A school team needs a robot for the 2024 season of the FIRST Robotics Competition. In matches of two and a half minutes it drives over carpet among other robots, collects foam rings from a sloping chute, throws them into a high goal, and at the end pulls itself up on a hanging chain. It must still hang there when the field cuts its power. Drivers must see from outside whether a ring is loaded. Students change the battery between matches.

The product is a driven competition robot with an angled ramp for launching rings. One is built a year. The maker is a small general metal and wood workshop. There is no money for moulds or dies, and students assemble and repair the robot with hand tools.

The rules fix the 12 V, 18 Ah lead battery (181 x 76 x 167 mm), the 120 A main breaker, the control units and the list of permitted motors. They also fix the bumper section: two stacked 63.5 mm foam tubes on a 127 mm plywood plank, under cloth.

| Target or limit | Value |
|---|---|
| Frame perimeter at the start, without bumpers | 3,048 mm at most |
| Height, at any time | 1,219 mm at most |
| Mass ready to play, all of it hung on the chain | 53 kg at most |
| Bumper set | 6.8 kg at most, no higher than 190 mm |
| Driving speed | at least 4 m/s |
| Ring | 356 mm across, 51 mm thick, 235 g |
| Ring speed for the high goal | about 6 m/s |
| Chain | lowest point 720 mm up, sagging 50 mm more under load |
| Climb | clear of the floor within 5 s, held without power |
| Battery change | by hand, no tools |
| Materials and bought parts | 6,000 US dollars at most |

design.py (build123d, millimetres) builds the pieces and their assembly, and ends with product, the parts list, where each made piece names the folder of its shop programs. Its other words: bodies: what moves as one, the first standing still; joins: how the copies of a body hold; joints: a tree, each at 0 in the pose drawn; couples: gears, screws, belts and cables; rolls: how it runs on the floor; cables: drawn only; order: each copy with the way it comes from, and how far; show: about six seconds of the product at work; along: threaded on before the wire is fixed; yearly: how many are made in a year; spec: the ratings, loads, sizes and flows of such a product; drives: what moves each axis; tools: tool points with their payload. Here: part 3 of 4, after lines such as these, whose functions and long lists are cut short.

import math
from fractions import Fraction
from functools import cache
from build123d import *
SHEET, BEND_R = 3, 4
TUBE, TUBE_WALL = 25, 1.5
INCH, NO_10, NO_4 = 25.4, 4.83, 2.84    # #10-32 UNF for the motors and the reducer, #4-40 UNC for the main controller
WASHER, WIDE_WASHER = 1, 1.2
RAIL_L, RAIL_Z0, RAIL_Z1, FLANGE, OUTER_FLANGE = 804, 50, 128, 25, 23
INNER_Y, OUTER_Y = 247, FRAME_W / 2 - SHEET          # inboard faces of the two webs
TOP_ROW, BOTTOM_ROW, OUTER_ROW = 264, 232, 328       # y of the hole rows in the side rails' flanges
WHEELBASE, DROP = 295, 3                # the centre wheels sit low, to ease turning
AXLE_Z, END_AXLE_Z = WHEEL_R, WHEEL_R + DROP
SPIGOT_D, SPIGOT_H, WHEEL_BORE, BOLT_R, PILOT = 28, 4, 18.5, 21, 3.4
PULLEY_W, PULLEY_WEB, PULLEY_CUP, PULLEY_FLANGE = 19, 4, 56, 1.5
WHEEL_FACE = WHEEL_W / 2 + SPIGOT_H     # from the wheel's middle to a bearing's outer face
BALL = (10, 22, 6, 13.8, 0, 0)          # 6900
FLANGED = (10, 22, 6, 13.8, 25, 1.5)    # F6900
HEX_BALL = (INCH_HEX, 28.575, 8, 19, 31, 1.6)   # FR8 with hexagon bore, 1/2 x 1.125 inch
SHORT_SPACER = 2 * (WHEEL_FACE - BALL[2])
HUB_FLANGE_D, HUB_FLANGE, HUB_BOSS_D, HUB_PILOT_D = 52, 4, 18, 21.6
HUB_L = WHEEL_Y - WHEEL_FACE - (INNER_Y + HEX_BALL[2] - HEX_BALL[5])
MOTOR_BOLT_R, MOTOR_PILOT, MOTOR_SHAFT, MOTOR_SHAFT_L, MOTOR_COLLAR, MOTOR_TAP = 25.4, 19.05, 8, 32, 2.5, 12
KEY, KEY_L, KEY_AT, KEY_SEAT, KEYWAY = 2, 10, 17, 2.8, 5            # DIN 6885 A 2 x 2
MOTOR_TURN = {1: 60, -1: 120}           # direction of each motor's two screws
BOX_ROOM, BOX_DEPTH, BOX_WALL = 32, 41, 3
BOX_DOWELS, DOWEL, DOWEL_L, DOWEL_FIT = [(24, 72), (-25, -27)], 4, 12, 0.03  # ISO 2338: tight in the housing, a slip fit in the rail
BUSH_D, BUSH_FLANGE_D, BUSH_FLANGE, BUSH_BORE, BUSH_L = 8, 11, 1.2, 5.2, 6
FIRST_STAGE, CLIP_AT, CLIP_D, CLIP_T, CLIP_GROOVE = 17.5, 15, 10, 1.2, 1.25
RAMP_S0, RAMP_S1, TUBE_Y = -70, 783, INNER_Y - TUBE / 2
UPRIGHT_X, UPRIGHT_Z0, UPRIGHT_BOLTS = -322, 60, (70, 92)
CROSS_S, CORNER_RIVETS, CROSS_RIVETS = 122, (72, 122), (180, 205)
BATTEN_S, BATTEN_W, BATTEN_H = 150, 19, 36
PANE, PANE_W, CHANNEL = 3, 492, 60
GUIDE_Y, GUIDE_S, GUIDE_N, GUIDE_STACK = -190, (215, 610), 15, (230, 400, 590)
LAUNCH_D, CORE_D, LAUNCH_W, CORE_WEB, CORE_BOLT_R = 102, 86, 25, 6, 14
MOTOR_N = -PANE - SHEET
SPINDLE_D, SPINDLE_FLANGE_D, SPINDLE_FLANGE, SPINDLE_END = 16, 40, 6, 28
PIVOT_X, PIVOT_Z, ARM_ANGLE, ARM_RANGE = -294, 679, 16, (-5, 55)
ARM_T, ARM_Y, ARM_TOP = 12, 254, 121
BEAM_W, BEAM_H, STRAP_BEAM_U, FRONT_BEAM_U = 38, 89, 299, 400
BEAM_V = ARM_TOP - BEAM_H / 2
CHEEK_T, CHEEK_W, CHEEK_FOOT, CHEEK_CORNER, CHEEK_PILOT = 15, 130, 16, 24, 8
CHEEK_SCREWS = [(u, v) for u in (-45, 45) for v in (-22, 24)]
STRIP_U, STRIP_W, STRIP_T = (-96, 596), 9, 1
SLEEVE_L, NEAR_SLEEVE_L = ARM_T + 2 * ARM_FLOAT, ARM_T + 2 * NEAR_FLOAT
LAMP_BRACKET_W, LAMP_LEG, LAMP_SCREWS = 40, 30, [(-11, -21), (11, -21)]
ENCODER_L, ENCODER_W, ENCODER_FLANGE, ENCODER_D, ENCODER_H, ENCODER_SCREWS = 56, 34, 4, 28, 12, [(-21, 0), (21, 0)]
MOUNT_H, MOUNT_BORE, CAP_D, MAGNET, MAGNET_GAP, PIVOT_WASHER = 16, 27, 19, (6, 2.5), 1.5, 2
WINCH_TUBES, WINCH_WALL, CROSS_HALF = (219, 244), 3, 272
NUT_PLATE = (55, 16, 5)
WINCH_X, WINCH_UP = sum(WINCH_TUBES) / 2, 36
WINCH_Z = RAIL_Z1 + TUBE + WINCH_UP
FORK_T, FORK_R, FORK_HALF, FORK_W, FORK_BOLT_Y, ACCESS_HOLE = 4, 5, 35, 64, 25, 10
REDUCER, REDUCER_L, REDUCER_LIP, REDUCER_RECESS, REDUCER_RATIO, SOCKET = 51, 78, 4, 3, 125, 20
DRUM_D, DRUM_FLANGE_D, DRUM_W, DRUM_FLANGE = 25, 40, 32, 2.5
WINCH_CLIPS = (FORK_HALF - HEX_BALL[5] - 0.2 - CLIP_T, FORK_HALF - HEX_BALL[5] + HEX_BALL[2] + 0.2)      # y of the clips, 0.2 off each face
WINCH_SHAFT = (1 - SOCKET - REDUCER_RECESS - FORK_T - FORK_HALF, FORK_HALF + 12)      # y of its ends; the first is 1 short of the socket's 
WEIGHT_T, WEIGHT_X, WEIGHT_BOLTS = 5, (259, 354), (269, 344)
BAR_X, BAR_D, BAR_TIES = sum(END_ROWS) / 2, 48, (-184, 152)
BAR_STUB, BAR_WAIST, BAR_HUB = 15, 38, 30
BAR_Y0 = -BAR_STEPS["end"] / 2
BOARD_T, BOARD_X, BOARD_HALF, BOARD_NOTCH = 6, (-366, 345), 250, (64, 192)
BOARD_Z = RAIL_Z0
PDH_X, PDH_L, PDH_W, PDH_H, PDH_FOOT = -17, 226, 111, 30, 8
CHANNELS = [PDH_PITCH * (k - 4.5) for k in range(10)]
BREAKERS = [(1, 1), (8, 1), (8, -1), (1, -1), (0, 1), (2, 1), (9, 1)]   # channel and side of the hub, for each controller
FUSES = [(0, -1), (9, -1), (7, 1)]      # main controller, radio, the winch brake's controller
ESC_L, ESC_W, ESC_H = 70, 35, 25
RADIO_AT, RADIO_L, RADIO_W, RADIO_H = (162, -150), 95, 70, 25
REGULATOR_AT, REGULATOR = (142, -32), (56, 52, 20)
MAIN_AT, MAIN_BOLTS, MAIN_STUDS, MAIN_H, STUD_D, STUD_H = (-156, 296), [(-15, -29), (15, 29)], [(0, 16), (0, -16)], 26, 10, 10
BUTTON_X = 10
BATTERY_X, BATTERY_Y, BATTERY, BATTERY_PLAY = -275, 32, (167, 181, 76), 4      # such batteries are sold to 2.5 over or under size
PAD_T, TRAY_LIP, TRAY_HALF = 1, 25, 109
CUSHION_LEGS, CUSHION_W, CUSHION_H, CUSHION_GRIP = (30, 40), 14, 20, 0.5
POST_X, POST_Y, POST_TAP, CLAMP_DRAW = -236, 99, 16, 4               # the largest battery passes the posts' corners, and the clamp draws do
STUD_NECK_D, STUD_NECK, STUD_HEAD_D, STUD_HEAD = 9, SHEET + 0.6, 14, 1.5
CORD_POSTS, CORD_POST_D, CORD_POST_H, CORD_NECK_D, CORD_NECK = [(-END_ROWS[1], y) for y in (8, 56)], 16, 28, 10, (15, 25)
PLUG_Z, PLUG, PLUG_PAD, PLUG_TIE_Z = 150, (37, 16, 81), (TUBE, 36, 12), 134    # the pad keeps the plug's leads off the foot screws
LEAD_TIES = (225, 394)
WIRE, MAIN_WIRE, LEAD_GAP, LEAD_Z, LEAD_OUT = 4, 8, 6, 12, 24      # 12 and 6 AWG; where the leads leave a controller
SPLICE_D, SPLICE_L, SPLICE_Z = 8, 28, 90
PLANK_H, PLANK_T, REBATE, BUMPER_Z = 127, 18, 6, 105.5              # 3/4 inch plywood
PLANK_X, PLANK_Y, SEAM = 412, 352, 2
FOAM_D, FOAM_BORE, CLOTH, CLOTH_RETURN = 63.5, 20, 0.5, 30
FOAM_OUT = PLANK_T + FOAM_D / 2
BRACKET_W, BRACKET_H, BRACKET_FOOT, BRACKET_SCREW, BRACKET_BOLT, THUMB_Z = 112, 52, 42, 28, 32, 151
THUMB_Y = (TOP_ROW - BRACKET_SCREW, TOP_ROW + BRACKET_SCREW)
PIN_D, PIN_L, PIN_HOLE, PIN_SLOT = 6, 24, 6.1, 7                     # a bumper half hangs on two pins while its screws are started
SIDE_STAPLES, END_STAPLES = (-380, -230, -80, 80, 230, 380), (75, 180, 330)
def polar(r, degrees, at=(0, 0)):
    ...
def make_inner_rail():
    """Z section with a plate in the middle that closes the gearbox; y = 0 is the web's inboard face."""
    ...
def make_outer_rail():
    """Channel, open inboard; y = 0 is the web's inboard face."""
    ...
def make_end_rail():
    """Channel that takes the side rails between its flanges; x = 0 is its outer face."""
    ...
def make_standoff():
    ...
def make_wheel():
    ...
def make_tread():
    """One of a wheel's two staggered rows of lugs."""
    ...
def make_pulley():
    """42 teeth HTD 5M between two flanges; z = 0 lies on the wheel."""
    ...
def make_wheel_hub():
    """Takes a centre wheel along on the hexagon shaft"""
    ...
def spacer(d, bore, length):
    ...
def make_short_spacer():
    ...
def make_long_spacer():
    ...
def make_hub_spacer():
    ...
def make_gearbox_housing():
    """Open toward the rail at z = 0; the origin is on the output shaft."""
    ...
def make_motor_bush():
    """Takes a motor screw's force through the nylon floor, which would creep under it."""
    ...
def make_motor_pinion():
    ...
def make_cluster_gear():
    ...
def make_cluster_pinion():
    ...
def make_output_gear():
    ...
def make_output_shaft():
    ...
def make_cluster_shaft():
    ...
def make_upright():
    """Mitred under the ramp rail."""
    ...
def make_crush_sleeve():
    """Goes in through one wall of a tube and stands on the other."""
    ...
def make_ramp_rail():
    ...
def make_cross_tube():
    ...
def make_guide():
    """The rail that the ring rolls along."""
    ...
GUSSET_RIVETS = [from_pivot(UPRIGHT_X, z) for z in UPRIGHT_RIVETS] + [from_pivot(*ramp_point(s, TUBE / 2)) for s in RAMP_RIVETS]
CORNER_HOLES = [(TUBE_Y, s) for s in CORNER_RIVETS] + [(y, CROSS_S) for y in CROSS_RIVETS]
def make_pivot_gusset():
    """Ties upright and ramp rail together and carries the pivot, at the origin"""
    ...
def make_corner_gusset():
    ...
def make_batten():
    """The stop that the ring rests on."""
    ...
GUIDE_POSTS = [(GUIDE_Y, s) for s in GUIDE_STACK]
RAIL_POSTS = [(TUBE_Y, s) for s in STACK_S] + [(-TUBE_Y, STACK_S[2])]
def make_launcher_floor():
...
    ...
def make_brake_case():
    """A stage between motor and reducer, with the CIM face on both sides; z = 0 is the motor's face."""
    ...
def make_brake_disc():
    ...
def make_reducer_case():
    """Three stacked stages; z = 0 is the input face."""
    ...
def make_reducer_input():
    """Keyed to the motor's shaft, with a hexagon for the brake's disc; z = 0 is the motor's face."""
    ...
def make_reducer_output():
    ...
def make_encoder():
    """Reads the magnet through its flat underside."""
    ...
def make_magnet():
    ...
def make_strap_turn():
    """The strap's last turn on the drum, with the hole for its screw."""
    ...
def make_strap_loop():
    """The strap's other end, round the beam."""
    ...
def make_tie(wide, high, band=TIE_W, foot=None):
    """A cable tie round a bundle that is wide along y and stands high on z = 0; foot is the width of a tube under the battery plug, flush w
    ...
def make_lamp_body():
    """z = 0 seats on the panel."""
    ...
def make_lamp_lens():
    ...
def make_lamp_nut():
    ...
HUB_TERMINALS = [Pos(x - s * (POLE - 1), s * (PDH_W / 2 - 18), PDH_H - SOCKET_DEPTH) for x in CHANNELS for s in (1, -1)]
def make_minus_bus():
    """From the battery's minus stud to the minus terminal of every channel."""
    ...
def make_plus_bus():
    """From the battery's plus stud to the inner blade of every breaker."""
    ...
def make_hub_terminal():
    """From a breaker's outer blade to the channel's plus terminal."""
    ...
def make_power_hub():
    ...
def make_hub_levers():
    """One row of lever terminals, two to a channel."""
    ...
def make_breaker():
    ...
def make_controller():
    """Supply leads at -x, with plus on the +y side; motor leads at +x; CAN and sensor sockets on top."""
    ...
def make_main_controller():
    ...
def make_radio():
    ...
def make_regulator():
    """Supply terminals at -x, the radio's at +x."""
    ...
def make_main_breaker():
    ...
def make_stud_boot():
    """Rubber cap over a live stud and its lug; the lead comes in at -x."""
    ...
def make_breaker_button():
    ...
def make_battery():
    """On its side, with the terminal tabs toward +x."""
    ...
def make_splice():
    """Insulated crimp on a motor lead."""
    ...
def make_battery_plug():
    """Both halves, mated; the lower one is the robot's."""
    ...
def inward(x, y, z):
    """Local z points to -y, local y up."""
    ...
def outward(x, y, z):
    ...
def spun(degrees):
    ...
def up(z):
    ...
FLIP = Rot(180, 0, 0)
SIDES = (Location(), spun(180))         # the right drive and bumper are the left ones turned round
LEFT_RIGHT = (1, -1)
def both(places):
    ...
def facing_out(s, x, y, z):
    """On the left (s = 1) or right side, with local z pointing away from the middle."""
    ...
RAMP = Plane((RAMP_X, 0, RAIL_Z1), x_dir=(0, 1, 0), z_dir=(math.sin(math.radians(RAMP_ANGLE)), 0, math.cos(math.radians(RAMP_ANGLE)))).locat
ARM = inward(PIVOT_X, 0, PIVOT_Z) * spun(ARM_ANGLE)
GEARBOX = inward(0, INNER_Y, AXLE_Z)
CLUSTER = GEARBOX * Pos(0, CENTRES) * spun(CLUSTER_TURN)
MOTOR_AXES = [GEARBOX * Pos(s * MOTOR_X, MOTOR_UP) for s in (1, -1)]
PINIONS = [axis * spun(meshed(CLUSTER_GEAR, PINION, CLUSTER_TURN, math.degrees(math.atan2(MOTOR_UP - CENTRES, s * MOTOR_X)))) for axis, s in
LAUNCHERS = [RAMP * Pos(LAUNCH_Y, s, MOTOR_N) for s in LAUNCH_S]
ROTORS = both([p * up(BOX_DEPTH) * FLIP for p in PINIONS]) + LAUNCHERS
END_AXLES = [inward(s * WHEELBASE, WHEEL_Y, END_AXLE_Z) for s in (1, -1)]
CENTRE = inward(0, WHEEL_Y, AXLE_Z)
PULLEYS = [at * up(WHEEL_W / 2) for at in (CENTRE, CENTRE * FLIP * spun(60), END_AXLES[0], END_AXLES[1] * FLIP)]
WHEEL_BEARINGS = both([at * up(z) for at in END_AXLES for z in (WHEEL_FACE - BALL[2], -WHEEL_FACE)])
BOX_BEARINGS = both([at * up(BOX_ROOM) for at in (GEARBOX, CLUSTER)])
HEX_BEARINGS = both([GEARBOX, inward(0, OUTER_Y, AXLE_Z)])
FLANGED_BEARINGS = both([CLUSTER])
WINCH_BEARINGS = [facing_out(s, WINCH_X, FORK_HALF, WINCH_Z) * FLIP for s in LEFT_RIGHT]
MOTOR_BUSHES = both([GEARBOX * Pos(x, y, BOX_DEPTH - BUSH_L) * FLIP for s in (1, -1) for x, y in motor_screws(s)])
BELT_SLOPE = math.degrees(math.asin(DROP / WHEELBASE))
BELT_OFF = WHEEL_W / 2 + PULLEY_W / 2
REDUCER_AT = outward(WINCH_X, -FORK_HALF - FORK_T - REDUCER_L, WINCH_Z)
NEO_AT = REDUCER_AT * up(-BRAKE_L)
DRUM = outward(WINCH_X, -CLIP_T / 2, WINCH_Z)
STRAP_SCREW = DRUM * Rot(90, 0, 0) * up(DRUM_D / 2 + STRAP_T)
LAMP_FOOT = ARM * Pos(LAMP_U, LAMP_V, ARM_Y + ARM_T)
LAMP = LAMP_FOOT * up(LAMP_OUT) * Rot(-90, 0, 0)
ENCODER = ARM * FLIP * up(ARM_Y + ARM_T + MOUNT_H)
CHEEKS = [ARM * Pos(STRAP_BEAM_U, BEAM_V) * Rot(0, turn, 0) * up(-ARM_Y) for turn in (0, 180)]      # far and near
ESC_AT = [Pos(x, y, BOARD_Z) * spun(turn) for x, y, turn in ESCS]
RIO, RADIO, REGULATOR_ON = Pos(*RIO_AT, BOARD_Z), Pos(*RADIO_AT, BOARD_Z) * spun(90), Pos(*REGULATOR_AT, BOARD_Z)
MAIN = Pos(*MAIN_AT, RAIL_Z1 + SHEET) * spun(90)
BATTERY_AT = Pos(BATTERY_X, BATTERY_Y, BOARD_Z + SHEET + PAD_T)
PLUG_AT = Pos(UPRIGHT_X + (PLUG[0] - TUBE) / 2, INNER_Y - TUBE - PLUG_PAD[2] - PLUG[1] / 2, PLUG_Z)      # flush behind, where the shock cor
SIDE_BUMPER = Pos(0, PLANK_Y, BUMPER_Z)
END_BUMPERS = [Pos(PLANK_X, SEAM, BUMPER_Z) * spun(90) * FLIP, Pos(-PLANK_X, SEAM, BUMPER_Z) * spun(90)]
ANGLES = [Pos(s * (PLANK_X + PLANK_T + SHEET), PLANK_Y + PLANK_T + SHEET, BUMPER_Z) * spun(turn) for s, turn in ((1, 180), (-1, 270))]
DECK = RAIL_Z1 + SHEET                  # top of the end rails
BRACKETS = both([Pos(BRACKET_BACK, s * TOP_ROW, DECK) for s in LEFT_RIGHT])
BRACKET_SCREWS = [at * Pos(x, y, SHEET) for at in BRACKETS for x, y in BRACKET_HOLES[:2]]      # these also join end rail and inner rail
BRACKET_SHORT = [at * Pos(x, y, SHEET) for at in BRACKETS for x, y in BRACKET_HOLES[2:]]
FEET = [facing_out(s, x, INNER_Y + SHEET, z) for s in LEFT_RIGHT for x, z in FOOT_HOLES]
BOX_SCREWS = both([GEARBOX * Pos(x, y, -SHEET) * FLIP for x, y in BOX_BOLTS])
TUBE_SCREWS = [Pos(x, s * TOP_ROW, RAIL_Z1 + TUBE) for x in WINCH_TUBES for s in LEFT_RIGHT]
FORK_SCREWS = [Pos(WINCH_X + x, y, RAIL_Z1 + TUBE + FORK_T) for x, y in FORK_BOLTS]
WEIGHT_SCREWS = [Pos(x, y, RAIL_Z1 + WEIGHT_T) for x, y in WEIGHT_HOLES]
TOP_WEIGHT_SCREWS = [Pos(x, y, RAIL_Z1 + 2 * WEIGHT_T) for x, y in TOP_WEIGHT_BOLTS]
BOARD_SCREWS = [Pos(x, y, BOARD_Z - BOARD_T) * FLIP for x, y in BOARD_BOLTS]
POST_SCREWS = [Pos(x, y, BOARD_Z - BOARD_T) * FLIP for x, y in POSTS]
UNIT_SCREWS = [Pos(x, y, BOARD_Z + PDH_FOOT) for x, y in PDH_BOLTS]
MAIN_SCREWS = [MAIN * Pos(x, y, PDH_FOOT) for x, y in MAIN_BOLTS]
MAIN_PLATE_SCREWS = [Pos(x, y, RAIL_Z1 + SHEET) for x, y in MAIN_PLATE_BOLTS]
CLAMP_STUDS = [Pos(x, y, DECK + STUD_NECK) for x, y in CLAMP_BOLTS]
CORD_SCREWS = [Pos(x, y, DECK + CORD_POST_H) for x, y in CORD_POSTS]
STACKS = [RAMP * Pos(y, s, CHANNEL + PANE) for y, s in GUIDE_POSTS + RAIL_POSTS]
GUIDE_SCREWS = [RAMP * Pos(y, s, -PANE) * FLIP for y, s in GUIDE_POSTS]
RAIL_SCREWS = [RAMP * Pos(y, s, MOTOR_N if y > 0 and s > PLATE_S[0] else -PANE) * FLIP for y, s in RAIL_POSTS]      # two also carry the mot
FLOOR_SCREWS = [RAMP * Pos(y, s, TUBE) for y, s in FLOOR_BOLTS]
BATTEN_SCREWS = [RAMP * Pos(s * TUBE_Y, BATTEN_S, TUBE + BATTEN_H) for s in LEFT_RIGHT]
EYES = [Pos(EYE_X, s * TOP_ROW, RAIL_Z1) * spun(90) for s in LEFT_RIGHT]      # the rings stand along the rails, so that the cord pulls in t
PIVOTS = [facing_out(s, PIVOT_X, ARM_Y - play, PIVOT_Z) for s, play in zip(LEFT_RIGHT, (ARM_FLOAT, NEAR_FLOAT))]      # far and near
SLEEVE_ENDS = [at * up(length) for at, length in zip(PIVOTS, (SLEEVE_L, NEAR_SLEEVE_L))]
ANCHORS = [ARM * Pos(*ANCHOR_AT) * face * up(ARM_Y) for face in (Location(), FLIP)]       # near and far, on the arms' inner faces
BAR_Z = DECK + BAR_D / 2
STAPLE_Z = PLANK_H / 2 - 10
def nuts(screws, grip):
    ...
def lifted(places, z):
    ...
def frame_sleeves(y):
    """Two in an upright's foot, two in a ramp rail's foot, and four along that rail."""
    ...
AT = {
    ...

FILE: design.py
    "Pulley": both(PULLEYS), "Wheel hub": both([at * up(PULLEY_WEB) for at in PULLEYS[:2]]),
    "Pulley screw": both([at * Pos(*polar(BOLT_R, a), PULLEY_WEB + HUB_FLANGE * (k < 2)) for k, at in enumerate(PULLEYS) for a in (0, 120, 240)]),
    "Belt": both([CENTRE * up(BELT_OFF) * spun(BELT_SLOPE), CENTRE * up(-BELT_OFF) * spun(180 - BELT_SLOPE)]),
    "Wheel bearing inner": WHEEL_BEARINGS, "Wheel bearing outer": WHEEL_BEARINGS,
    "Short spacer": both([at * up(z) for at in END_AXLES for z in (-SHORT_SPACER / 2, WHEEL_FACE)]),
    "Long spacer": both([at * FLIP * up(WHEEL_FACE) for at in END_AXLES]),
    "Hub spacer": both([CENTRE * FLIP * up(WHEEL_FACE + HUB_L)]),
    "Axle bolt": both([outward(s * WHEELBASE, OUTER_Y + SHEET, END_AXLE_Z) for s in (1, -1)]),
    "Axle nut": both([inward(s * WHEELBASE, INNER_Y, END_AXLE_Z) for s in (1, -1)]),
    # gearboxes
    "Gearbox housing": both([GEARBOX]), "Gearbox screw": BOX_SCREWS, "Gearbox nut": nuts(BOX_SCREWS, SHEET + BOX_DEPTH),
    "Gearbox dowel": both([GEARBOX * Pos(x, y, -SHEET) for x, y in BOX_DOWELS]),
    "Gearbox bearing inner": BOX_BEARINGS, "Gearbox bearing outer": BOX_BEARINGS,
    "Hex bearing inner": HEX_BEARINGS, "Hex bearing outer": HEX_BEARINGS,
    "Flanged bearing inner": FLANGED_BEARINGS, "Flanged bearing outer": FLANGED_BEARINGS,
    "Output shaft": both([GEARBOX * up(BOX_ROOM)]), "Output gear": both([GEARBOX * up(CLIP_AT) * FLIP]), "Gear clip": both([GEARBOX * up(CLIP_AT)]),
    "Cluster shaft": both([CLUSTER * up(BOX_ROOM)]), "Cluster gear": both([CLUSTER * up(FIRST_STAGE)]), "Cluster pinion": both([CLUSTER * up(FIRST_STAGE) * FLIP]),
    "Motor pinion": both([at * up(FIRST_STAGE) for at in PINIONS]),
    "CIM motor": both([axis * spun(MOTOR_TURN[s]) * up(BOX_DEPTH) * FLIP for axis, s in zip(MOTOR_AXES, (1, -1))]) + [at * spun(90) for at in LAUNCHERS],
    "CIM rotor": ROTORS,
    "Motor key": [at * Pos(KEY_SEAT, 0, KEY_AT) * Rot(0, 90, 0) for at in ROTORS + [NEO_AT]],
    "Push-on ring": [at * up(BOX_DEPTH - FIRST_STAGE) for at in ROTORS[:4]] + [at * up(SPINDLE_END) for at in LAUNCHERS],
    "Motor bush": MOTOR_BUSHES, "Drive motor screw": lifted(MOTOR_BUSHES, BUSH_FLANGE),
    # launcher
    "Upright": [Pos(UPRIGHT_X, s * TUBE_Y) for s in LEFT_RIGHT], "Ramp rail": [RAMP * Pos(s * TUBE_Y, 0, TUBE / 2) for s in LEFT_RIGHT],
    "Crush sleeve": [at for s in LEFT_RIGHT for at in frame_sleeves(s * TUBE_Y)] + [RAMP * Pos(GUIDE_Y, s, GUIDE_N + TUBE_WALL) for s in GUIDE_STACK],
    "Foot screw": FEET, "Foot nut": nuts(FEET, SHEET + TUBE),
    "Pivot gusset": [inward(PIVOT_X, y, PIVOT_Z) for y in (INNER_Y + SHEET, -INNER_Y)],
    "Gusset rivet": [facing_out(s, PIVOT_X + x, INNER_Y + SHEET, PIVOT_Z + z) for s in LEFT_RIGHT for x, z in GUSSET_RIVETS],
    "Cross tube": [RAMP * Pos(0, CROSS_S, TUBE / 2)],
    "Corner gusset": [RAMP * up(TUBE + SHEET / 2) * Rot(0, turn, 0) for turn in (0, 180)],
    "Corner rivet": [RAMP * Pos(s * y, along, TUBE + SHEET) for s in LEFT_RIGHT for y, along in CORNER_HOLES],

    "Batten": [RAMP * Pos(0, BATTEN_S, TUBE)], "Batten washer": BATTEN_SCREWS, "Batten screw": lifted(BATTEN_SCREWS, WIDE_WASHER), "Batten nut": nuts(BATTEN_SCREWS, BATTEN_H + TUBE),
    "Launcher floor": [RAMP * up(-PANE)], "Launcher cover": [RAMP * up(CHANNEL)], "Guide": [RAMP * Pos(GUIDE_Y, 0, GUIDE_N + TUBE / 2)],
    "Floor screw": FLOOR_SCREWS, "Floor washer": nuts(FLOOR_SCREWS, TUBE + PANE), "Floor nut": nuts(FLOOR_SCREWS, TUBE + PANE + WASHER),
    "Guide spacer": [RAMP * Pos(y, s) for y, s in GUIDE_POSTS], "Cover spacer": [RAMP * Pos(y, s, GUIDE_N + TUBE) for y, s in GUIDE_POSTS],
    "Guide washer": GUIDE_SCREWS, "Guide screw": lifted(GUIDE_SCREWS, WASHER),
    "Rail spacer": [RAMP * Pos(y, s, TUBE) for y, s in RAIL_POSTS], "Rail washer": RAIL_SCREWS, "Rail screw": lifted(RAIL_SCREWS, WASHER),
    "Cover washer": STACKS, "Cover screw": lifted(STACKS, WASHER),
    "Motor plate": [RAMP * up(MOTOR_N)], "Launcher motor screw": [RAMP * Pos(y, s, -PANE) for y, s in PLATE_SCREWS],
    "Launcher hub": LAUNCHERS, "Launcher core": [at * up(SPINDLE_SEAT) for at in LAUNCHERS], "Launcher tyre": [at * up(SPINDLE_SEAT) for at in LAUNCHERS],
    "Core screw": [at * Pos(*polar(CORE_BOLT_R, a), SPINDLE_SEAT + CORE_WEB) for at in LAUNCHERS for a in (0, 120, 240)],
    # arms
    "Pivot rod": [inward(PIVOT_X, 0, PIVOT_Z)], "Pivot sleeve": PIVOTS[:1], "Floating sleeve": PIVOTS[1:],
    "Pivot washer": SLEEVE_ENDS, "Pivot bolt": lifted(SLEEVE_ENDS, PIVOT_WASHER),
    "Near arm": [ARM * up(ARM_Y)], "Far arm": [ARM * up(-ARM_Y - ARM_T)],
    "Strap beam": [ARM * Pos(STRAP_BEAM_U, BEAM_V)], "Front beam": [ARM * Pos(FRONT_BEAM_U, BEAM_V)],
    "Beam screw": [ARM * Pos(u, v) * face * up(ARM_Y + ARM_T) for face in (FLIP, Location()) for u, v in BEAM_SCREWS],
    "Beam cheek": CHEEKS, "Cheek screw": [at * Pos(u, v, CHEEK_T) for at in CHEEKS for u, v in CHEEK_SCREWS],
    "Magnet cap": [PIVOTS[0] * up(SLEEVE_L + PIVOT_WASHER)], "Encoder magnet": [ENCODER * up(-MAGNET_GAP)],
    "Encoder mount": [ENCODER * up(-MOUNT_H)], "Arm encoder": [ENCODER], "Encoder screw": [ENCODER * Pos(u, v, ENCODER_FLANGE) for u, v in ENCODER_SCREWS],
    "Edge strip": [ARM * Pos(sum(STRIP_U) / 2, ARM_TOP - 1 - STRIP_W / 2, ARM_Y + ARM_T)],
    "Cord anchor": [at * up(ARM_T) * spun(15) for at in ANCHORS], "Anchor screw": [at * FLIP for at in ANCHORS],
    "Lamp bracket": [LAMP_FOOT], "Lamp screw": [LAMP_FOOT * Pos(u, v, SHEET) for u, v in LAMP_SCREWS],
    "Lamp body": [LAMP], "Lamp lens": [LAMP], "Lamp nut": nuts([LAMP], SHEET),
    "Strap loop": [ARM * Pos(STRAP_BEAM_U, BEAM_V)], "Eye bolt": EYES, "Eye nut": nuts(EYES, SHEET),
    # winch and weights
    "Winch tube": [Pos(x, 0, RAIL_Z1 + TUBE / 2) for x in WINCH_TUBES], "Tube screw": TUBE_SCREWS,
    "Winch sleeve": [at for x in WINCH_TUBES for y, z in ((FORK_BOLT_Y, WINCH_WALL), (TOP_ROW, 0)) for at in (Pos(x, y, RAIL_Z1 + z), Pos(x, -y, RAIL_Z1 + z))],
    "Nut plate": [Pos(WINCH_X, s * TOP_ROW, RAIL_Z1 - SHEET - NUT_PLATE[2]) for s in LEFT_RIGHT],
    "Winch fork": [Pos(WINCH_X, 0, RAIL_Z1 + TUBE)], "Fork screw": FORK_SCREWS, "Fork nut": nuts(FORK_SCREWS, TUBE + FORK_T),
    "NEO motor": [NEO_AT * spun(45)], "NEO rotor": [NEO_AT], "Winch brake": [NEO_AT], "Brake disc": [NEO_AT],
    "Reducer case": [REDUCER_AT], "Reducer input": [NEO_AT], "Reducer output": [REDUCER_AT],
    "Winch bearing inner": WINCH_BEARINGS, "Winch bearing outer": WINCH_BEARINGS,
    "Winch motor screw": [REDUCER_AT * Pos(x, y, REDUCER_L + FORK_T) for x, y in REDUCER_BOLTS[:2]],
    "Reducer screw": [REDUCER_AT * Pos(x, y, REDUCER_L + FORK_T) for x, y in REDUCER_BOLTS[2:]],
    "Winch shaft": [outward(WINCH_X, WINCH_SHAFT[1], WINCH_Z)], "Winch clip": [outward(WINCH_X, y, WINCH_Z) * spun(90) for y in WINCH_CLIPS],
    "Winch drum": [DRUM], "Drum spacer": [DRUM * face * up(DRUM_W / 2) for face in (Location(), FLIP)],
    "Strap turn": [DRUM], "Strap washer": [STRAP_SCREW], "Strap screw": [STRAP_SCREW * up(WASHER)],
    "Weight plate": [up(RAIL_Z1)], "Weight screw": WEIGHT_SCREWS, "Weight nut": nuts(WEIGHT_SCREWS, WEIGHT_T + SHEET),
    "Top weight": [up(RAIL_Z1 + WEIGHT_T)], "Top weight screw": TOP_WEIGHT_SCREWS, "Top weight nut": nuts(TOP_WEIGHT_SCREWS, 2 * WEIGHT_T),
    "Weight bar": [outward(BAR_X, BAR_Y0, BAR_Z)], "Bar tie": [Pos(BAR_X, y, RAIL_Z1) * spun(90) for y in BAR_TIES],
    # electronics
    "Board": [up(BOARD_Z - BOARD_T)], "Board washer": BOARD_SCREWS + POST_SCREWS + nuts(UNIT_SCREWS, PDH_FOOT + BOARD_T),
    "Board screw": lifted(BOARD_SCREWS, WIDE_WASHER), "Board nut": nuts(BOARD_SCREWS, BOARD_T + SHEET),
    "Power hub": [up(BOARD_Z)], "Minus bus": [up(BOARD_Z)], "Plus bus": [up(BOARD_Z)], "Hub terminal": [up(BOARD_Z) * at for at in HUB_TERMINALS],
    "Hub levers": [Pos(0, s * (PDH_W / 2 - 13), BOARD_Z + PDH_H) for s in LEFT_RIGHT],
    "Branch breaker": [Pos(CHANNELS[k], s * 16, BOARD_Z + PDH_H) for k, s in BREAKERS], "Fuse": [Pos(CHANNELS[k], s * 16, BOARD_Z + PDH_H) for k, s in FUSES],
    "Unit screw": UNIT_SCREWS, "Unit nut": nuts(UNIT_SCREWS, PDH_FOOT + BOARD_T + WIDE_WASHER),
    "Main breaker": [MAIN], "Breaker button": [MAIN * Pos(BUTTON_X, 0, MAIN_H)], "Stud boot": [MAIN * Pos(x, y, MAIN_H) for x, y in MAIN_STUDS],
    "Breaker screw": MAIN_SCREWS, "Breaker nut": nuts(MAIN_SCREWS, PDH_FOOT + SHEET),
    "Breaker plate": [up(RAIL_Z1)], "Breaker plate screw": MAIN_PLATE_SCREWS, "Breaker plate nut": nuts(MAIN_PLATE_SCREWS, 2 * SHEET),
    "Motor controller": ESC_AT, "Controller tie": [at * up(-BOARD_T) for at in ESC_AT],
    "Main controller": [RIO], "Controller screw": [Pos(x, y, BOARD_Z - BOARD_T) * FLIP for x, y in RIO_HOLES],
    "Radio": [RADIO], "Radio tie": [RADIO * up(-BOARD_T)], "Regulator": [REGULATOR_ON], "Regulator tie": [REGULATOR_ON * up(-BOARD_T)],
    "Battery tray": [Pos(BATTERY_X, BATTERY_Y, BOARD_Z)], "Battery pad": [BATTERY_AT * up(-PAD_T)], "Battery": [BATTERY_AT],
    "Battery cushion": [BATTERY_AT * up(CUSHION_H / 2 - PAD_T) * turn * face * Pos(BATTERY[0] / 2, BATTERY[1] / 2) for turn in SIDES for face in (Location(), FLIP)],
    "Battery post": [Pos(x, y, BOARD_Z + SHEET) * spun(30) for x, y in POSTS], "Post screw": lifted(POST_SCREWS, WIDE_WASHER),
    "Battery clamp": [up(DECK)], "Clamp pad": [Pos(POST_X, BATTERY_Y, DECK - PAD_T)], "Clamp post screw": [Pos(x, y, DECK + SHEET) for x, y in POSTS],
    "Clamp stud": CLAMP_STUDS, "Clamp screw": lifted(CLAMP_STUDS, STUD_HEAD), "Clamp nut": nuts(CLAMP_STUDS, STUD_NECK + SHEET),
    "Cord post": lifted(CORD_SCREWS, -CORD_POST_H), "Cord post screw": CORD_SCREWS, "Cord post nut": nuts(CORD_SCREWS, CORD_POST_H + SHEET),
    "Splice": [at * Pos(ESC_L / 2 + LEAD_OUT, p * LEAD_GAP, SPLICE_Z - BOARD_Z) for k, at in enumerate(ESC_AT[:7]) for p in ((1, -1) if k < 6 else (1.5, 0, -1.5))],
    "Brake splice": [ESC_AT[7] * Pos(ESC_L / 2 + LEAD_OUT, p * LEAD_GAP, SPLICE_Z - BOARD_Z) for p in (1, -1)],
    "Battery plug": [PLUG_AT], "Plug pad": [inward(UPRIGHT_X, INNER_Y - TUBE, PLUG_TIE_Z)], "Plug tie": [inward(UPRIGHT_X, INNER_Y, PLUG_TIE_Z) * spun(90)],
    "Lead tie": [facing_out(s, UPRIGHT_X + 3, INNER_Y, z) * FLIP * spun(90) for s in LEFT_RIGHT for z in LEAD_TIES],
    # bumpers
    "Bumper bracket": BRACKETS, "Bracket screw": BRACKET_SCREWS, "Bracket nut": nuts(BRACKET_SCREWS, 3 * SHEET),
    "Bracket end screw": BRACKET_SHORT, "Bracket end nut": nuts(BRACKET_SHORT, 2 * SHEET),
    "Thumb screw": [at * Pos(-SHEET, s * BRACKET_SCREW, THUMB_Z - DECK) * Rot(0, -90, 0) for at in BRACKETS for s in (1, -1)],
    "Side plank": both([SIDE_BUMPER]), "End plank": both(END_BUMPERS),
    "Side packer": both([Pos(0, PLANK_Y, RAIL_Z1)]),
    "Bumper pin": both([Pos(s * (PLANK_X + PLANK_T), TOP_ROW, THUMB_Z) * Rot(0, -s * 90, 0) for s in (1, -1)]),
    "Corner angle": both(ANGLES), "Angle screw": both([at * screw for at in ANGLES for screw in ANGLE_SCREWS]),
    "Tee nut": both([Pos(s * (PLANK_X + PLANK_T), y, THUMB_Z) * Rot(0, s * 90, 0) * spun(45) for s in (1, -1) for y in THUMB_Y]),
    "Side foam": both([SIDE_BUMPER * Pos(0, FOAM_OUT, s * FOAM_D / 2) for s in (1, -1)]),
    "End foam": both([at * Pos(0, FOAM_OUT, s * FOAM_D / 2) for at in END_BUMPERS for s in (1, -1)]),
    "Side cover": both([SIDE_BUMPER]), "End cover": both(END_BUMPERS),
    "Cover panel": both([at * Pos(-CLOTH, 0) * Plane.YZ.location for at in END_BUMPERS]),
    "Side staple": both([SIDE_BUMPER * inward(x, -CLOTH, s * STAPLE_Z) for x in SIDE_STAPLES for s in (1, -1)]),
    "End staple": both([at * inward(x, -CLOTH, s * STAPLE_Z) for at in END_BUMPERS for x in END_STAPLES for s in (1, -1)]),
}


def placed(piece, places):
    return [place * piece for place in places]


if __name__ == "__main__":
    assembly = Compound(children=[
        *placed(make_inner_rail(), AT["Inner rail"]),  # Inner rail
        *placed(make_outer_rail(), AT["Outer rail"]),  # Outer rail
        *placed(make_end_rail(), AT["End rail"]),  # End rail
        *placed(make_cap_screw(5, 16), AT["Inner corner screw"]),  # Inner corner screw
        *placed(make_lock_nut(5), AT["Inner corner nut"]),  # Inner corner nut
        *placed(make_cap_screw(5, 16), AT["Outer corner screw"]),  # Outer corner screw
        *placed(make_lock_nut(5), AT["Outer corner nut"]),  # Outer corner nut
        *placed(make_standoff(), AT["Standoff"]),  # Standoff
        *placed(make_cap_screw(6, 16), AT["Inner standoff screw"]),  # Inner standoff screw
        *placed(make_button_screw(6, 16), AT["Outer standoff screw"]),  # Outer standoff screw
        *placed(make_wheel(), AT["Wheel"]),  # Wheel
        *placed(make_tread(), AT["Tread"]),  # Tread
        *placed(make_pulley(), AT["Pulley"]),  # Pulley
        *placed(make_wheel_hub(), AT["Wheel hub"]),  # Wheel hub
        *placed(make_tapping_screw(), AT["Pulley screw"]),  # Pulley screw
        *placed(make_belt(), AT["Belt"]),  # Belt
        *placed(make_inner_ring(BALL), AT["Wheel bearing inner"]),  # Wheel bearing inner
        *placed(make_outer_ring(BALL), AT["Wheel bearing outer"]),  # Wheel bearing outer
        *placed(make_short_spacer(), AT["Short spacer"]),  # Short spacer
        *placed(make_long_spacer(), AT["Long spacer"]),  # Long spacer
        *placed(make_hub_spacer(), AT["Hub spacer"]),  # Hub spacer
        *placed(make_hex_bolt(10, 110), AT["Axle bolt"]),  # Axle bolt
        *placed(make_lock_nut(10), AT["Axle nut"]),  # Axle nut
        *placed(make_gearbox_housing(), AT["Gearbox housing"]),  # Gearbox housing
        *placed(make_dowel(DOWEL, DOWEL_L), AT["Gearbox dowel"]),  # Gearbox dowel
        *placed(make_button_screw(5, 55), AT["Gearbox screw"]),  # Gearbox screw
        *placed(make_lock_nut(5), AT["Gearbox nut"]),  # Gearbox nut
        *placed(make_inner_ring(BALL), AT["Gearbox bearing inner"]),  # Gearbox bearing inner
        *placed(make_outer_ring(BALL), AT["Gearbox bearing outer"]),  # Gearbox bearing outer
        *placed(make_inner_ring(HEX_BALL), AT["Hex bearing inner"]),  # Hex bearing inner
        *placed(make_outer_ring(HEX_BALL), AT["Hex bearing outer"]),  # Hex bearing outer
        *placed(make_inner_ring(FLANGED), AT["Flanged bearing inner"]),  # Flanged bearing inner
        *placed(make_outer_ring(FLANGED), AT["Flanged bearing outer"]),  # Flanged bearing outer
        *placed(make_output_shaft(), AT["Output shaft"]),  # Output shaft
        *placed(make_output_gear(), AT["Output gear"]),  # Output gear
        *placed(make_e_clip(), AT["Gear clip"]),  # Gear clip
        *placed(make_cluster_shaft(), AT["Cluster shaft"]),  # Cluster shaft
        *placed(make_cluster_gear(), AT["Cluster gear"]),  # Cluster gear
        *placed(make_cluster_pinion(), AT["Cluster pinion"]),  # Cluster pinion
        *placed(make_motor_pinion(), AT["Motor pinion"]),  # Motor pinion
        *placed(make_cim_case(), AT["CIM motor"]),  # CIM motor
        *placed(make_cim_rotor(), AT["CIM rotor"]),  # CIM rotor
        *placed(make_key(), AT["Motor key"]),  # Motor key
        *placed(make_push_ring(), AT["Push-on ring"]),  # Push-on ring
        *placed(make_motor_bush(), AT["Motor bush"]),  # Motor bush
        *placed(make_button_screw(NO_10, INCH * 5 / 8), AT["Drive motor screw"]),  # Drive motor screw
        *placed(make_upright(), AT["Upright"]),  # Upright
        *placed(make_ramp_rail(), AT["Ramp rail"]),  # Ramp rail
        *placed(make_crush_sleeve(), AT["Crush sleeve"]),  # Crush sleeve
        *placed(make_button_screw(5, 35), AT["Foot screw"]),  # Foot screw
        *placed(make_lock_nut(5), AT["Foot nut"]),  # Foot nut
        *placed(make_pivot_gusset(), AT["Pivot gusset"]),  # Pivot gusset
        *placed(make_rivet(), AT["Gusset rivet"]),  # Gusset rivet
        *placed(make_cross_tube(), AT["Cross tube"]),  # Cross tube
        *placed(make_corner_gusset(), AT["Corner gusset"]),  # Corner gusset
        *placed(make_rivet(), AT["Corner rivet"]),  # Corner rivet
        *placed(make_batten(), AT["Batten"]),  # Batten
        *placed(spacer(15, 5.3, WIDE_WASHER), AT["Batten washer"]),  # Batten washer
        *placed(make_cap_screw(5, 70), AT["Batten screw"]),  # Batten screw
        *placed(make_lock_nut(5), AT["Batten nut"]),  # Batten nut
        *placed(make_launcher_floor(), AT["Launcher floor"]),  # Launcher floor
        *placed(make_launcher_cover(), AT["Launcher cover"]),  # Launcher cover
        *placed(make_guide(), AT["Guide"]),  # Guide
        *placed(make_button_screw(5, 40), AT["Floor screw"]),  # Floor screw
        *placed(spacer(10, 5.3, WASHER), AT["Floor washer"]),  # Floor washer
        *placed(make_lock_nut(5), AT["Floor nut"]),  # Floor nut
        *placed(make_guide_spacer(), AT["Guide spacer"]),  # Guide spacer
        *placed(make_cover_spacer(), AT["Cover spacer"]),  # Cover spacer
        *placed(spacer(10, 5.3, WASHER), AT["Guide washer"]),  # Guide washer
        *placed(make_button_screw(5, 55), AT["Guide screw"]),  # Guide screw
        *placed(make_rail_spacer(), AT["Rail spacer"]),  # Rail spacer
        *placed(spacer(10, 5.3, WASHER), AT["Rail washer"]),  # Rail washer
        *placed(make_button_screw(5, 40), AT["Rail screw"]),  # Rail screw
        *placed(spacer(10, 5.3, WASHER), AT["Cover washer"]),  # Cover washer
        *placed(make_button_screw(5, 12), AT["Cover screw"]),  # Cover screw
        *placed(make_motor_plate(), AT["Motor plate"]),  # Motor plate
        *placed(make_button_screw(NO_10, INCH / 2), AT["Launcher motor screw"]),  # Launcher motor screw
        *placed(make_launcher_hub(), AT["Launcher hub"]),  # Launcher hub
        *placed(make_launcher_core(), AT["Launcher core"]),  # Launcher core
        *placed(make_launcher_tyre(), AT["Launcher tyre"]),  # Launcher tyre
        *placed(make_button_screw(4, 12), AT["Core screw"]),  # Core screw
        *placed(make_pivot_rod(), AT["Pivot rod"]),  # Pivot rod
        *placed(make_pivot_sleeve(), AT["Pivot sleeve"]),  # Pivot sleeve
        *placed(make_floating_sleeve(), AT["Floating sleeve"]),  # Floating sleeve
        *placed(spacer(24, 8.4, PIVOT_WASHER), AT["Pivot washer"]),  # Pivot washer
        *placed(make_hex_bolt(8, 40), AT["Pivot bolt"]),  # Pivot bolt
        *placed(make_near_arm(), AT["Near arm"]),  # Near arm
        *placed(make_far_arm(), AT["Far arm"]),  # Far arm
        *placed(make_strap_beam(), AT["Strap beam"]),  # Strap beam
        *placed(make_front_beam(), AT["Front beam"]),  # Front beam
        *placed(make_sunk_screw(5, 60, 10, 6), AT["Beam screw"]),  # Beam screw
        *placed(make_beam_cheek(), AT["Beam cheek"]),  # Beam cheek
        *placed(make_sunk_screw(4, 25, 8, 4.8), AT["Cheek screw"]),  # Cheek screw
        *placed(make_magnet_cap(), AT["Magnet cap"]),  # Magnet cap
        *placed(make_magnet(), AT["Encoder magnet"]),  # Encoder magnet
        *placed(make_encoder_mount(), AT["Encoder mount"]),  # Encoder mount
        *placed(make_encoder(), AT["Arm encoder"]),  # Arm encoder
        *placed(make_sunk_screw(4, 30, 8, 4.8), AT["Encoder screw"]),  # Encoder screw
        *placed(make_edge_strip(), AT["Edge strip"]),  # Edge strip
        *placed(make_cord_anchor(), AT["Cord anchor"]),  # Cord anchor
        *placed(make_sunk_screw(8, 25, 17.9, 0), AT["Anchor screw"]),  # Anchor screw
        *placed(make_lamp_bracket(), AT["Lamp bracket"]),  # Lamp bracket
        *placed(make_sunk_screw(4, 12, 8, 4.8), AT["Lamp screw"]),  # Lamp screw
        *placed(make_lamp_body(), AT["Lamp body"]),  # Lamp body
        *placed(make_lamp_lens(), AT["Lamp lens"]),  # Lamp lens
        *placed(make_lamp_nut(), AT["Lamp nut"]),  # Lamp nut
        *placed(make_strap_loop(), AT["Strap loop"]),  # Strap loop
        *placed(make_eye_bolt(), AT["Eye bolt"]),  # Eye bolt
        *placed(make_lock_nut(5), AT["Eye nut"]),  # Eye nut
        *placed(make_winch_tube(), AT["Winch tube"]),  # Winch tube
        *placed(make_winch_sleeve(), AT["Winch sleeve"]),  # Winch sleeve
        *placed(make_button_screw(5, 35), AT["Tube screw"]),  # Tube screw
        *placed(make_nut_plate(), AT["Nut plate"]),  # Nut plate
        *placed(make_winch_fork(), AT["Winch fork"]),  # Winch fork
        *placed(make_button_screw(5, 40), AT["Fork screw"]),  # Fork screw
        *placed(make_lock_nut(5), AT["Fork nut"]),  # Fork nut
        *placed(make_neo_case(), AT["NEO motor"]),  # NEO motor
        *placed(make_neo_rotor(), AT["NEO rotor"]),  # NEO rotor
        *placed(make_brake_case(), AT["Winch brake"]),  # Winch brake
        *placed(make_brake_disc(), AT["Brake disc"]),  # Brake disc
        *placed(make_reducer_case(), AT["Reducer case"]),  # Reducer case
        *placed(make_reducer_input(), AT["Reducer input"]),  # Reducer input
        *placed(make_reducer_output(), AT["Reducer output"]),  # Reducer output
        *placed(make_cap_screw(NO_10, INCH * 4.5), AT["Winch motor screw"]),  # Winch motor screw
        *placed(make_cap_screw(NO_10, INCH / 2), AT["Reducer screw"]),  # Reducer screw
        *placed(make_inner_ring(HEX_BALL), AT["Winch bearing inner"]),  # Winch bearing inner
        *placed(make_outer_ring(HEX_BALL), AT["Winch bearing outer"]),  # Winch bearing outer
        *placed(make_winch_shaft(), AT["Winch shaft"]),  # Winch shaft
        *placed(make_e_clip(), AT["Winch clip"]),  # Winch clip
        *placed(make_winch_drum(), AT["Winch drum"]),  # Winch drum
        *placed(make_drum_spacer(), AT["Drum spacer"]),  # Drum spacer
        *placed(make_strap_turn(), AT["Strap turn"]),  # Strap turn
        *placed(spacer(12, 4.3, WASHER), AT["Strap washer"]),  # Strap washer
        *placed(make_button_screw(4, 8), AT["Strap screw"]),  # Strap screw
        *placed(make_weight_plate(), AT["Weight plate"]),  # Weight plate
        *placed(make_button_screw(5, 16), AT["Weight screw"]),  # Weight screw
        *placed(make_lock_nut(5), AT["Weight nut"]),  # Weight nut
        *placed(make_top_weight(), AT["Top weight"]),  # Top weight
        *placed(make_button_screw(5, 20), AT["Top weight screw"]),  # Top weight screw
        *placed(make_lock_nut(5), AT["Top weight nut"]),  # Top weight nut
        *placed(make_weight_bar(), AT["Weight bar"]),  # Weight bar
        *placed(make_tie(BAR_STUB, BAR_Z + BAR_STUB / 2 - RAIL_Z1, 4.8), AT["Bar tie"]),  # Bar tie
        *placed(make_board(), AT["Board"]),  # Board
        *placed(spacer(15, 5.3, WIDE_WASHER), AT["Board washer"]),  # Board washer
        *placed(make_button_screw(5, 20), AT["Board screw"]),  # Board screw
        *placed(make_lock_nut(5), AT["Board nut"]),  # Board nut
        *placed(make_power_hub(), AT["Power hub"]),  # Power hub
        *placed(make_minus_bus(), AT["Minus bus"]),  # Minus bus
        *placed(make_plus_bus(), AT["Plus bus"]),  # Plus bus
        *placed(make_hub_terminal(), AT["Hub terminal"]),  # Hub terminal
        *placed(make_hub_levers(), AT["Hub levers"]),  # Hub levers
        *placed(make_breaker(), AT["Branch breaker"]),  # Branch breaker
        *placed(make_breaker(), AT["Fuse"]),  # Fuse
        *placed(make_main_breaker(), AT["Main breaker"]),  # Main breaker
        *placed(make_breaker_button(), AT["Breaker button"]),  # Breaker button
        *placed(make_stud_boot(), AT["Stud boot"]),  # Stud boot
        *placed(make_cap_screw(5, 20), AT["Breaker screw"]),  # Breaker screw
        *placed(make_lock_nut(5), AT["Breaker nut"]),  # Breaker nut
        *placed(make_breaker_plate(), AT["Breaker plate"]),  # Breaker plate
        *placed(make_button_screw(5, 16), AT["Breaker plate screw"]),  # Breaker plate screw
        *placed(make_lock_nut(5), AT["Breaker plate nut"]),  # Breaker plate nut
        *placed(make_cap_screw(5, 25), AT["Unit screw"]),  # Unit screw
        *placed(make_lock_nut(5), AT["Unit nut"]),  # Unit nut
        *placed(make_controller(), AT["Motor controller"]),  # Motor controller
        *placed(make_tie(ESC_W, ESC_H + BOARD_T), AT["Controller tie"]),  # Controller tie
        *placed(make_main_controller(), AT["Main controller"]),  # Main controller
        *placed(make_button_screw(NO_4, INCH * 7 / 16), AT["Controller screw"]),  # Controller screw
        *placed(make_radio(), AT["Radio"]),  # Radio

        *placed(make_tie(RADIO_W, RADIO_H + BOARD_T), AT["Radio tie"]),  # Radio tie
        *placed(make_regulator(), AT["Regulator"]),  # Regulator
        *placed(make_tie(REGULATOR[1], REGULATOR[2] + BOARD_T), AT["Regulator tie"]),  # Regulator tie
        *placed(make_battery_tray(), AT["Battery tray"]),  # Battery tray
        *placed(make_battery_pad(), AT["Battery pad"]),  # Battery pad
        *placed(make_battery_cushion(), AT["Battery cushion"]),  # Battery cushion
        *placed(make_battery(), AT["Battery"]),  # Battery
        *placed(make_battery_post(), AT["Battery post"]),  # Battery post
        *placed(make_button_screw(5, 20), AT["Post screw"]),  # Post screw
        *placed(make_battery_clamp(), AT["Battery clamp"]),  # Battery clamp
        *placed(make_clamp_pad(), AT["Clamp pad"]),  # Clamp pad
        *placed(make_thumb_screw(), AT["Clamp post screw"]),  # Clamp post screw
        *placed(make_clamp_stud(), AT["Clamp stud"]),  # Clamp stud
        *placed(make_button_screw(5, 16), AT["Clamp screw"]),  # Clamp screw
        *placed(make_lock_nut(5), AT["Clamp nut"]),  # Clamp nut
        *placed(make_cord_post(), AT["Cord post"]),  # Cord post
        *placed(make_button_screw(5, 40), AT["Cord post screw"]),  # Cord post screw
        *placed(make_lock_nut(5), AT["Cord post nut"]),  # Cord post nut
        *placed(make_splice(), AT["Splice"]),  # Splice
        *placed(make_splice(), AT["Brake splice"]),  # Brake splice
        *placed(make_battery_plug(), AT["Battery plug"]),  # Battery plug
        *placed(make_plug_pad(), AT["Plug pad"]),  # Plug pad
        *placed(make_tie(PLUG[0], PLUG[1] + PLUG_PAD[2] + TUBE, foot=TUBE), AT["Plug tie"]),  # Plug tie
        *placed(make_tie(TUBE + 6, TUBE), AT["Lead tie"]),  # Lead tie
        *placed(make_bumper_bracket(), AT["Bumper bracket"]),  # Bumper bracket
        *placed(make_button_screw(5, 16), AT["Bracket screw"]),  # Bracket screw
        *placed(make_lock_nut(5), AT["Bracket nut"]),  # Bracket nut
        *placed(make_button_screw(5, 16), AT["Bracket end screw"]),  # Bracket end screw
        *placed(make_lock_nut(5), AT["Bracket end nut"]),  # Bracket end nut
        *placed(make_thumb_screw(), AT["Thumb screw"]),  # Thumb screw
        *placed(make_side_plank(), AT["Side plank"]),  # Side plank
        *placed(make_end_plank(), AT["End plank"]),  # End plank
        *placed(make_side_packer(), AT["Side packer"]),  # Side packer
        *placed(make_dowel(PIN_D, PIN_L), AT["Bumper pin"]),  # Bumper pin
        *placed(make_corner_angle(), AT["Corner angle"]),  # Corner angle
        *placed(make_sunk_screw(4, 16, 8, 4.8), AT["Angle screw"]),  # Angle screw
        *placed(make_tee_nut(), AT["Tee nut"]),  # Tee nut
        *placed(make_side_foam(), AT["Side foam"]),  # Side foam
        *placed(make_end_foam(), AT["End foam"]),  # End foam
        *placed(make_side_cover(), AT["Side cover"]),  # Side cover
        *placed(make_end_cover(), AT["End cover"]),  # End cover
        *placed(make_cover_panel(), AT["Cover panel"]),  # Cover panel
        *placed(make_staple(), AT["Side staple"]),  # Side staple
        *placed(make_staple(), AT["End staple"]),  # End staple
    ])


# ---------------------------------------------------------------- pieces
def made(folder, material, finish):
    return {"folder": folder, "material": material, "finish": finish}


def unit(name, finish, grams, **more):
    return {"bought": name, "finish": finish, "grams": grams, **more}


def thread(male, d, pitch, start, end):
    return {"male": male, "d": d, "pitch": pitch, "from": list(start), "to": list(end)}


def inch_screw(head, d, inches, grams):
    size, pitch = {NO_10: ("#10-32 UNF", 0.794), NO_4: ("#4-40 UNC", 0.635)}[d]
    length = INCH * Fraction(inches)
    return unit(f"{head} head socket screw {size} x {inches} inch, ASME B18.3, alloy steel", "blackened steel", grams, material="alloy steel 42CrMo4",
                threads=[thread(True, d, pitch, (0, 0, -length + min(length, INCH)), (0, 0, -length))])


SHEET_ALLOY, BAR_ALLOY = "aluminium 5052-H32", "aluminium 6061-T6"
GEAR_STEEL, SHAFT_STEEL, TURNING_STEEL, PLATE_STEEL = "case-hardening steel 16MnCr5", "alloy steel 42CrMo4", "free-cutting steel 11SMnPb30", "mild steel S235"
RED = "#b5253b fabric"
CIM = "brushed DC motor CIM 12 V 337 W, 5310 rpm, 2.4 N m stall"
NEO = "brushless motor NEO 12 V 406 W, 5676 rpm, 2.6 N m stall, with Hall sensors"
PLANETARY = "planetary gearbox 125 to 1, three stages, 51 square, 1/2 inch hexagon socket output"
BRAKE = "spring-applied power-off brake stage for a 51 square gearbox, 1 N m, released by 12 V 9 W"
HEX_BEARING, FLANGED_BEARING = "flanged ball bearing FR8ZZ, 12.7 hexagon bore x 28.575 x 8", "flanged ball bearing F6900ZZ 10 x 22 x 6"
SIGNAL_LAMP, POWER_HUB = "robot signal lamp, amber LED 12 V 1 W, 22 mm panel mount", "power distribution hub 12 V, 20 channels of 40 A"
MAIN_BREAKER = "main circuit breaker switch 12 V 120 A with off button"
MOTOR_THREADS = [thread(False, NO_10, 0.794, (s * MOTOR_BOLT_R, 0, 0), (s * MOTOR_BOLT_R, 0, -MOTOR_TAP)) for s in (1, -1)]
REDUCER_THREADS = [thread(False, NO_10, 0.794, (x, y, REDUCER_L), (x, y, REDUCER_L - MOTOR_TAP)) for x, y in REDUCER_BOLTS[2:]]
NUT, PLAIN_WASHER = {"bought": "ISO7040 M5"}, {"bought": "ISO7089 M5"}
WOOD_WASHER = unit("large washer ISO7093 M5, 15 x 1.2, zinc steel", "zinc steel", 1.5, material="mild steel")
AXLE_BOLT = unit("hexagon bolt ISO4014 M10 x 110, 8.8, plain shank under the bearings", "zinc steel", 78, material="bolt steel 23MnB4", threads=[thread(True, 10, 1.5, (0, 0, -84), (0, 0, -110))])
THUMB_SCREW = unit("knurled thumb screw M5 x 20, with collar, head 20 x 11.5", "stainless steel", 16.7, material="stainless steel 303", threads=[thread(True, 5, 0.8, (0, 0, 0), (0, 0, -20))])
RIVET = unit("blind rivet 4 x 8, dome, zinc-plated steel, grip 3 to 5, ISO 15979, 1700 N in shear", "zinc steel", 1.6, material="mild steel", set=True)
STAPLE = unit("staple 53/8, crown 11.4 x leg 8, fine wire", "zinc steel", 0.09, material="zinc steel")
TIE = unit("cable tie 3.6 x 300, nylon, 180 N", "natural white nylon", 1.3, material="pa66", flexible=True)
WEBBING = unit("polyester webbing strap 25 x 1.5, 8 kN", "black fabric", 10, material="fabric")
PIECES = {
    "Inner rail": made("inner_rail", SHEET_ALLOY, "aluminium"),
    "Outer rail": made("outer_rail", SHEET_ALLOY, "aluminium"),
    "End rail": made("end_rail", SHEET_ALLOY, "aluminium"),
    "Inner corner screw": {"bought": "ISO4762 M5x16"},
    "Inner corner nut": NUT,
    "Outer corner screw": {"bought": "ISO4762 M5x16"},
    "Outer corner nut": NUT,
    "Standoff": made("standoff", BAR_ALLOY, "aluminium"),
    "Inner standoff screw": {"bought": "ISO4762 M6x16"},
    "Outer standoff screw": {"bought": "ISO7380 M6x16"},
    "Wheel": made("wheel", "PA12", "black plastic"),
    "Tread": made("tread", "rubber", "white rubber"),
    "Pulley": made("pulley", "PA12", "black plastic"),
    "Wheel hub": made("wheel_hub", BAR_ALLOY, "aluminium"),
    "Pulley screw": {"bought": "TAPPING 4.2x19"},
    "Belt": unit("timing belt round-tooth 5 mm, 15 wide, endless, 800 long, 160 teeth", "black rubber", 41, material="rubber", flexible=True),
    "Wheel bearing inner": {"bought": "BEARING 6900"},
    "Wheel bearing outer": {"bought": "BEARING 6900"},
    "Short spacer": made("short_spacer", BAR_ALLOY, "aluminium"),
    "Long spacer": made("long_spacer", BAR_ALLOY, "aluminium"),
    "Hub spacer": made("hub_spacer", BAR_ALLOY, "aluminium"),
    "Axle bolt": AXLE_BOLT,
    "Axle nut": {"bought": "ISO7040 M10"},
    "Gearbox housing": made("gearbox_housing", "PA12", "black plastic"),
    "Gearbox dowel": {"bought": "ISO2338 4x12"},
    "Gearbox screw": {"bought": "ISO7380 M5x55"},
    "Gearbox nut": NUT,
    "Gearbox bearing inner": {"bought": "BEARING 6900"},
    "Gearbox bearing outer": {"bought": "BEARING 6900"},
    "Hex bearing inner": unit(HEX_BEARING, "bright steel", 8),
    "Hex bearing outer": unit(HEX_BEARING, "bright steel", 16),
    "Flanged bearing inner": unit(FLANGED_BEARING, "bright steel", 3),
    "Flanged bearing outer": unit(FLANGED_BEARING, "bright steel", 8),
    "Output shaft": made("output_shaft", SHAFT_STEEL, "bright steel"),
    "Output gear": made("output_gear", GEAR_STEEL, "blackened steel"),
    "Gear clip": {"bought": "DIN6799 10"},
    "Cluster shaft": made("cluster_shaft", SHAFT_STEEL, "bright steel"),
    "Cluster gear": made("cluster_gear", GEAR_STEEL, "blackened steel"),
    "Cluster pinion": made("cluster_pinion", GEAR_STEEL, "blackened steel"),
    "Motor pinion": made("motor_pinion", GEAR_STEEL, "blackened steel"),
    "CIM motor": unit(CIM, "black paint", 850, threads=MOTOR_THREADS),
    "CIM rotor": unit(CIM, "bright steel", 420),
    "Motor key": unit("parallel key DIN6885 A 2 x 2 x 10, steel C45", "bright steel", 0.3, material="steel C45"),
    "Push-on ring": unit("push-on retaining clip for 8 mm shaft", "blackened spring steel", 0.5, material="spring steel", flexible=True),
    "Motor bush": made("motor_bush", BAR_ALLOY, "aluminium"),
    "Drive motor screw": inch_screw("button", NO_10, "5/8", 2.7),
    "Upright": made("upright", BAR_ALLOY, "aluminium"),
    "Ramp rail": made("ramp_rail", BAR_ALLOY, "aluminium"),
    "Crush sleeve": made("crush_sleeve", BAR_ALLOY, "aluminium"),
    "Foot screw": {"bought": "ISO7380 M5x35"},
    "Foot nut": NUT,
    "Pivot gusset": made("pivot_gusset", SHEET_ALLOY, "aluminium"),
    "Gusset rivet": RIVET,
    "Cross tube": made("cross_tube", BAR_ALLOY, "aluminium"),
    "Corner gusset": made("corner_gusset", SHEET_ALLOY, "aluminium"),
    "Corner rivet": RIVET,
    "Batten": made("batten", "pine", "pine"),
    "Batten washer": WOOD_WASHER,
    "Batten screw": {"bought": "ISO4762 M5x70"},
    "Batten nut": NUT,
    "Launcher floor": made("launcher_floor", "PC", "clear"),
    "Launcher cover": made("launcher_cover", "PC", "clear"),
    "Guide": made("guide", BAR_ALLOY, "aluminium"),
    "Floor screw": {"bought": "ISO7380 M5x40"},
    "Floor washer": PLAIN_WASHER,
    "Floor nut": NUT,
    "Guide spacer": made("guide_spacer", BAR_ALLOY, "aluminium"),
    "Cover spacer": made("cover_spacer", BAR_ALLOY, "aluminium"),
    "Guide washer": PLAIN_WASHER,
    "Guide screw": {"bought": "ISO7380 M5x55 with polyamide patch"},
    "Rail spacer": made("rail_spacer", BAR_ALLOY, "aluminium"),
    "Rail washer": PLAIN_WASHER,
    "Rail screw": {"bought": "ISO7380 M5x40 with polyamide patch"},
    "Cover washer": PLAIN_WASHER,
    "Cover screw": {"bought": "ISO7380 M5x12 with polyamide patch"},
    "Motor plate": made("motor_plate", SHEET_ALLOY, "aluminium"),
    "Launcher motor screw": inch_screw("button", NO_10, "1/2", 2.3),
    "Launcher hub": made("launcher_hub", BAR_ALLOY, "aluminium"),
    "Launcher core": made("launcher_core", "PA12", "black plastic"),
    "Launcher tyre": made("launcher_tyre", "rubber", "#d9763f rubber"),
    "Core screw": {"bought": "ISO7380 M4x12"},
    "Pivot rod": made("pivot_rod", BAR_ALLOY, "aluminium"),
    "Pivot sleeve": made("pivot_sleeve", TURNING_STEEL, "zinc steel"),
    "Floating sleeve": made("floating_sleeve", TURNING_STEEL, "zinc steel"),
    "Pivot washer": unit("large or penny washer ISO7093 M8, 24 x 2, zinc steel", "zinc steel", 6.2, material="mild steel"),
    "Pivot bolt": {"bought": "ISO4017 M8x40"},
    "Near arm": made("near_arm", "plywood", "plywood"),
    "Far arm": made("far_arm", "plywood", "plywood"),
    "Strap beam": made("strap_beam", "pine", "pine"),
    "Front beam": made("front_beam", "pine", "pine"),
    "Beam screw": {"bought": "WOOD 5x60"},
    "Beam cheek": made("beam_cheek", "plywood", "plywood"),
    "Cheek screw": {"bought": "WOOD 4x25"},
    "Magnet cap": made("magnet_cap", "PA12", "black plastic"),
    "Encoder magnet": unit("disc magnet 6 x 2.5, neodymium, magnetised across its diameter", "bright steel", 0.5),
    "Encoder mount": made("encoder_mount", "PA12", "black plastic"),
    "Arm encoder": unit("absolute magnetic angle encoder, on-axis, 12 bit, 5 V 0.1 W, PWM output", "black plastic", 15),
    "Encoder screw": {"bought": "WOOD 4x30"},
    "Edge strip": made("edge_strip", "rubber", "#4a443c rubber"),
    "Cord anchor": made("cord_anchor", TURNING_STEEL, "zinc steel"),
    "Anchor screw": {"bought": "ISO10642 M8x25"},
    "Lamp bracket": made("lamp_bracket", SHEET_ALLOY, "black paint"),
    "Lamp screw": {"bought": "WOOD 4x12"},
    "Lamp body": unit(SIGNAL_LAMP, "black plastic", 45, threads=[thread(True, 22, 1.5, (0, 0, 0), (0, 0, -20))]),
    "Lamp lens": unit(SIGNAL_LAMP, "#ff8a14 plastic", 15),
    "Lamp nut": unit("panel nut M22 x 1.5, nylon", "black plastic", 4, threads=[thread(False, 22, 1.5, (0, 0, 0), (0, 0, 10))]),
    "Strap loop": WEBBING,
    "Eye bolt": unit("eye bolt M5, steel, zinc-plated", "zinc steel", 12, threads=[thread(True, 5, 0.8, (0, 0, 0), (0, 0, -11))]),
    "Eye nut": NUT,
    "Winch tube": made("winch_tube", BAR_ALLOY, "aluminium"),
    "Winch sleeve": made("winch_sleeve", BAR_ALLOY, "aluminium"),
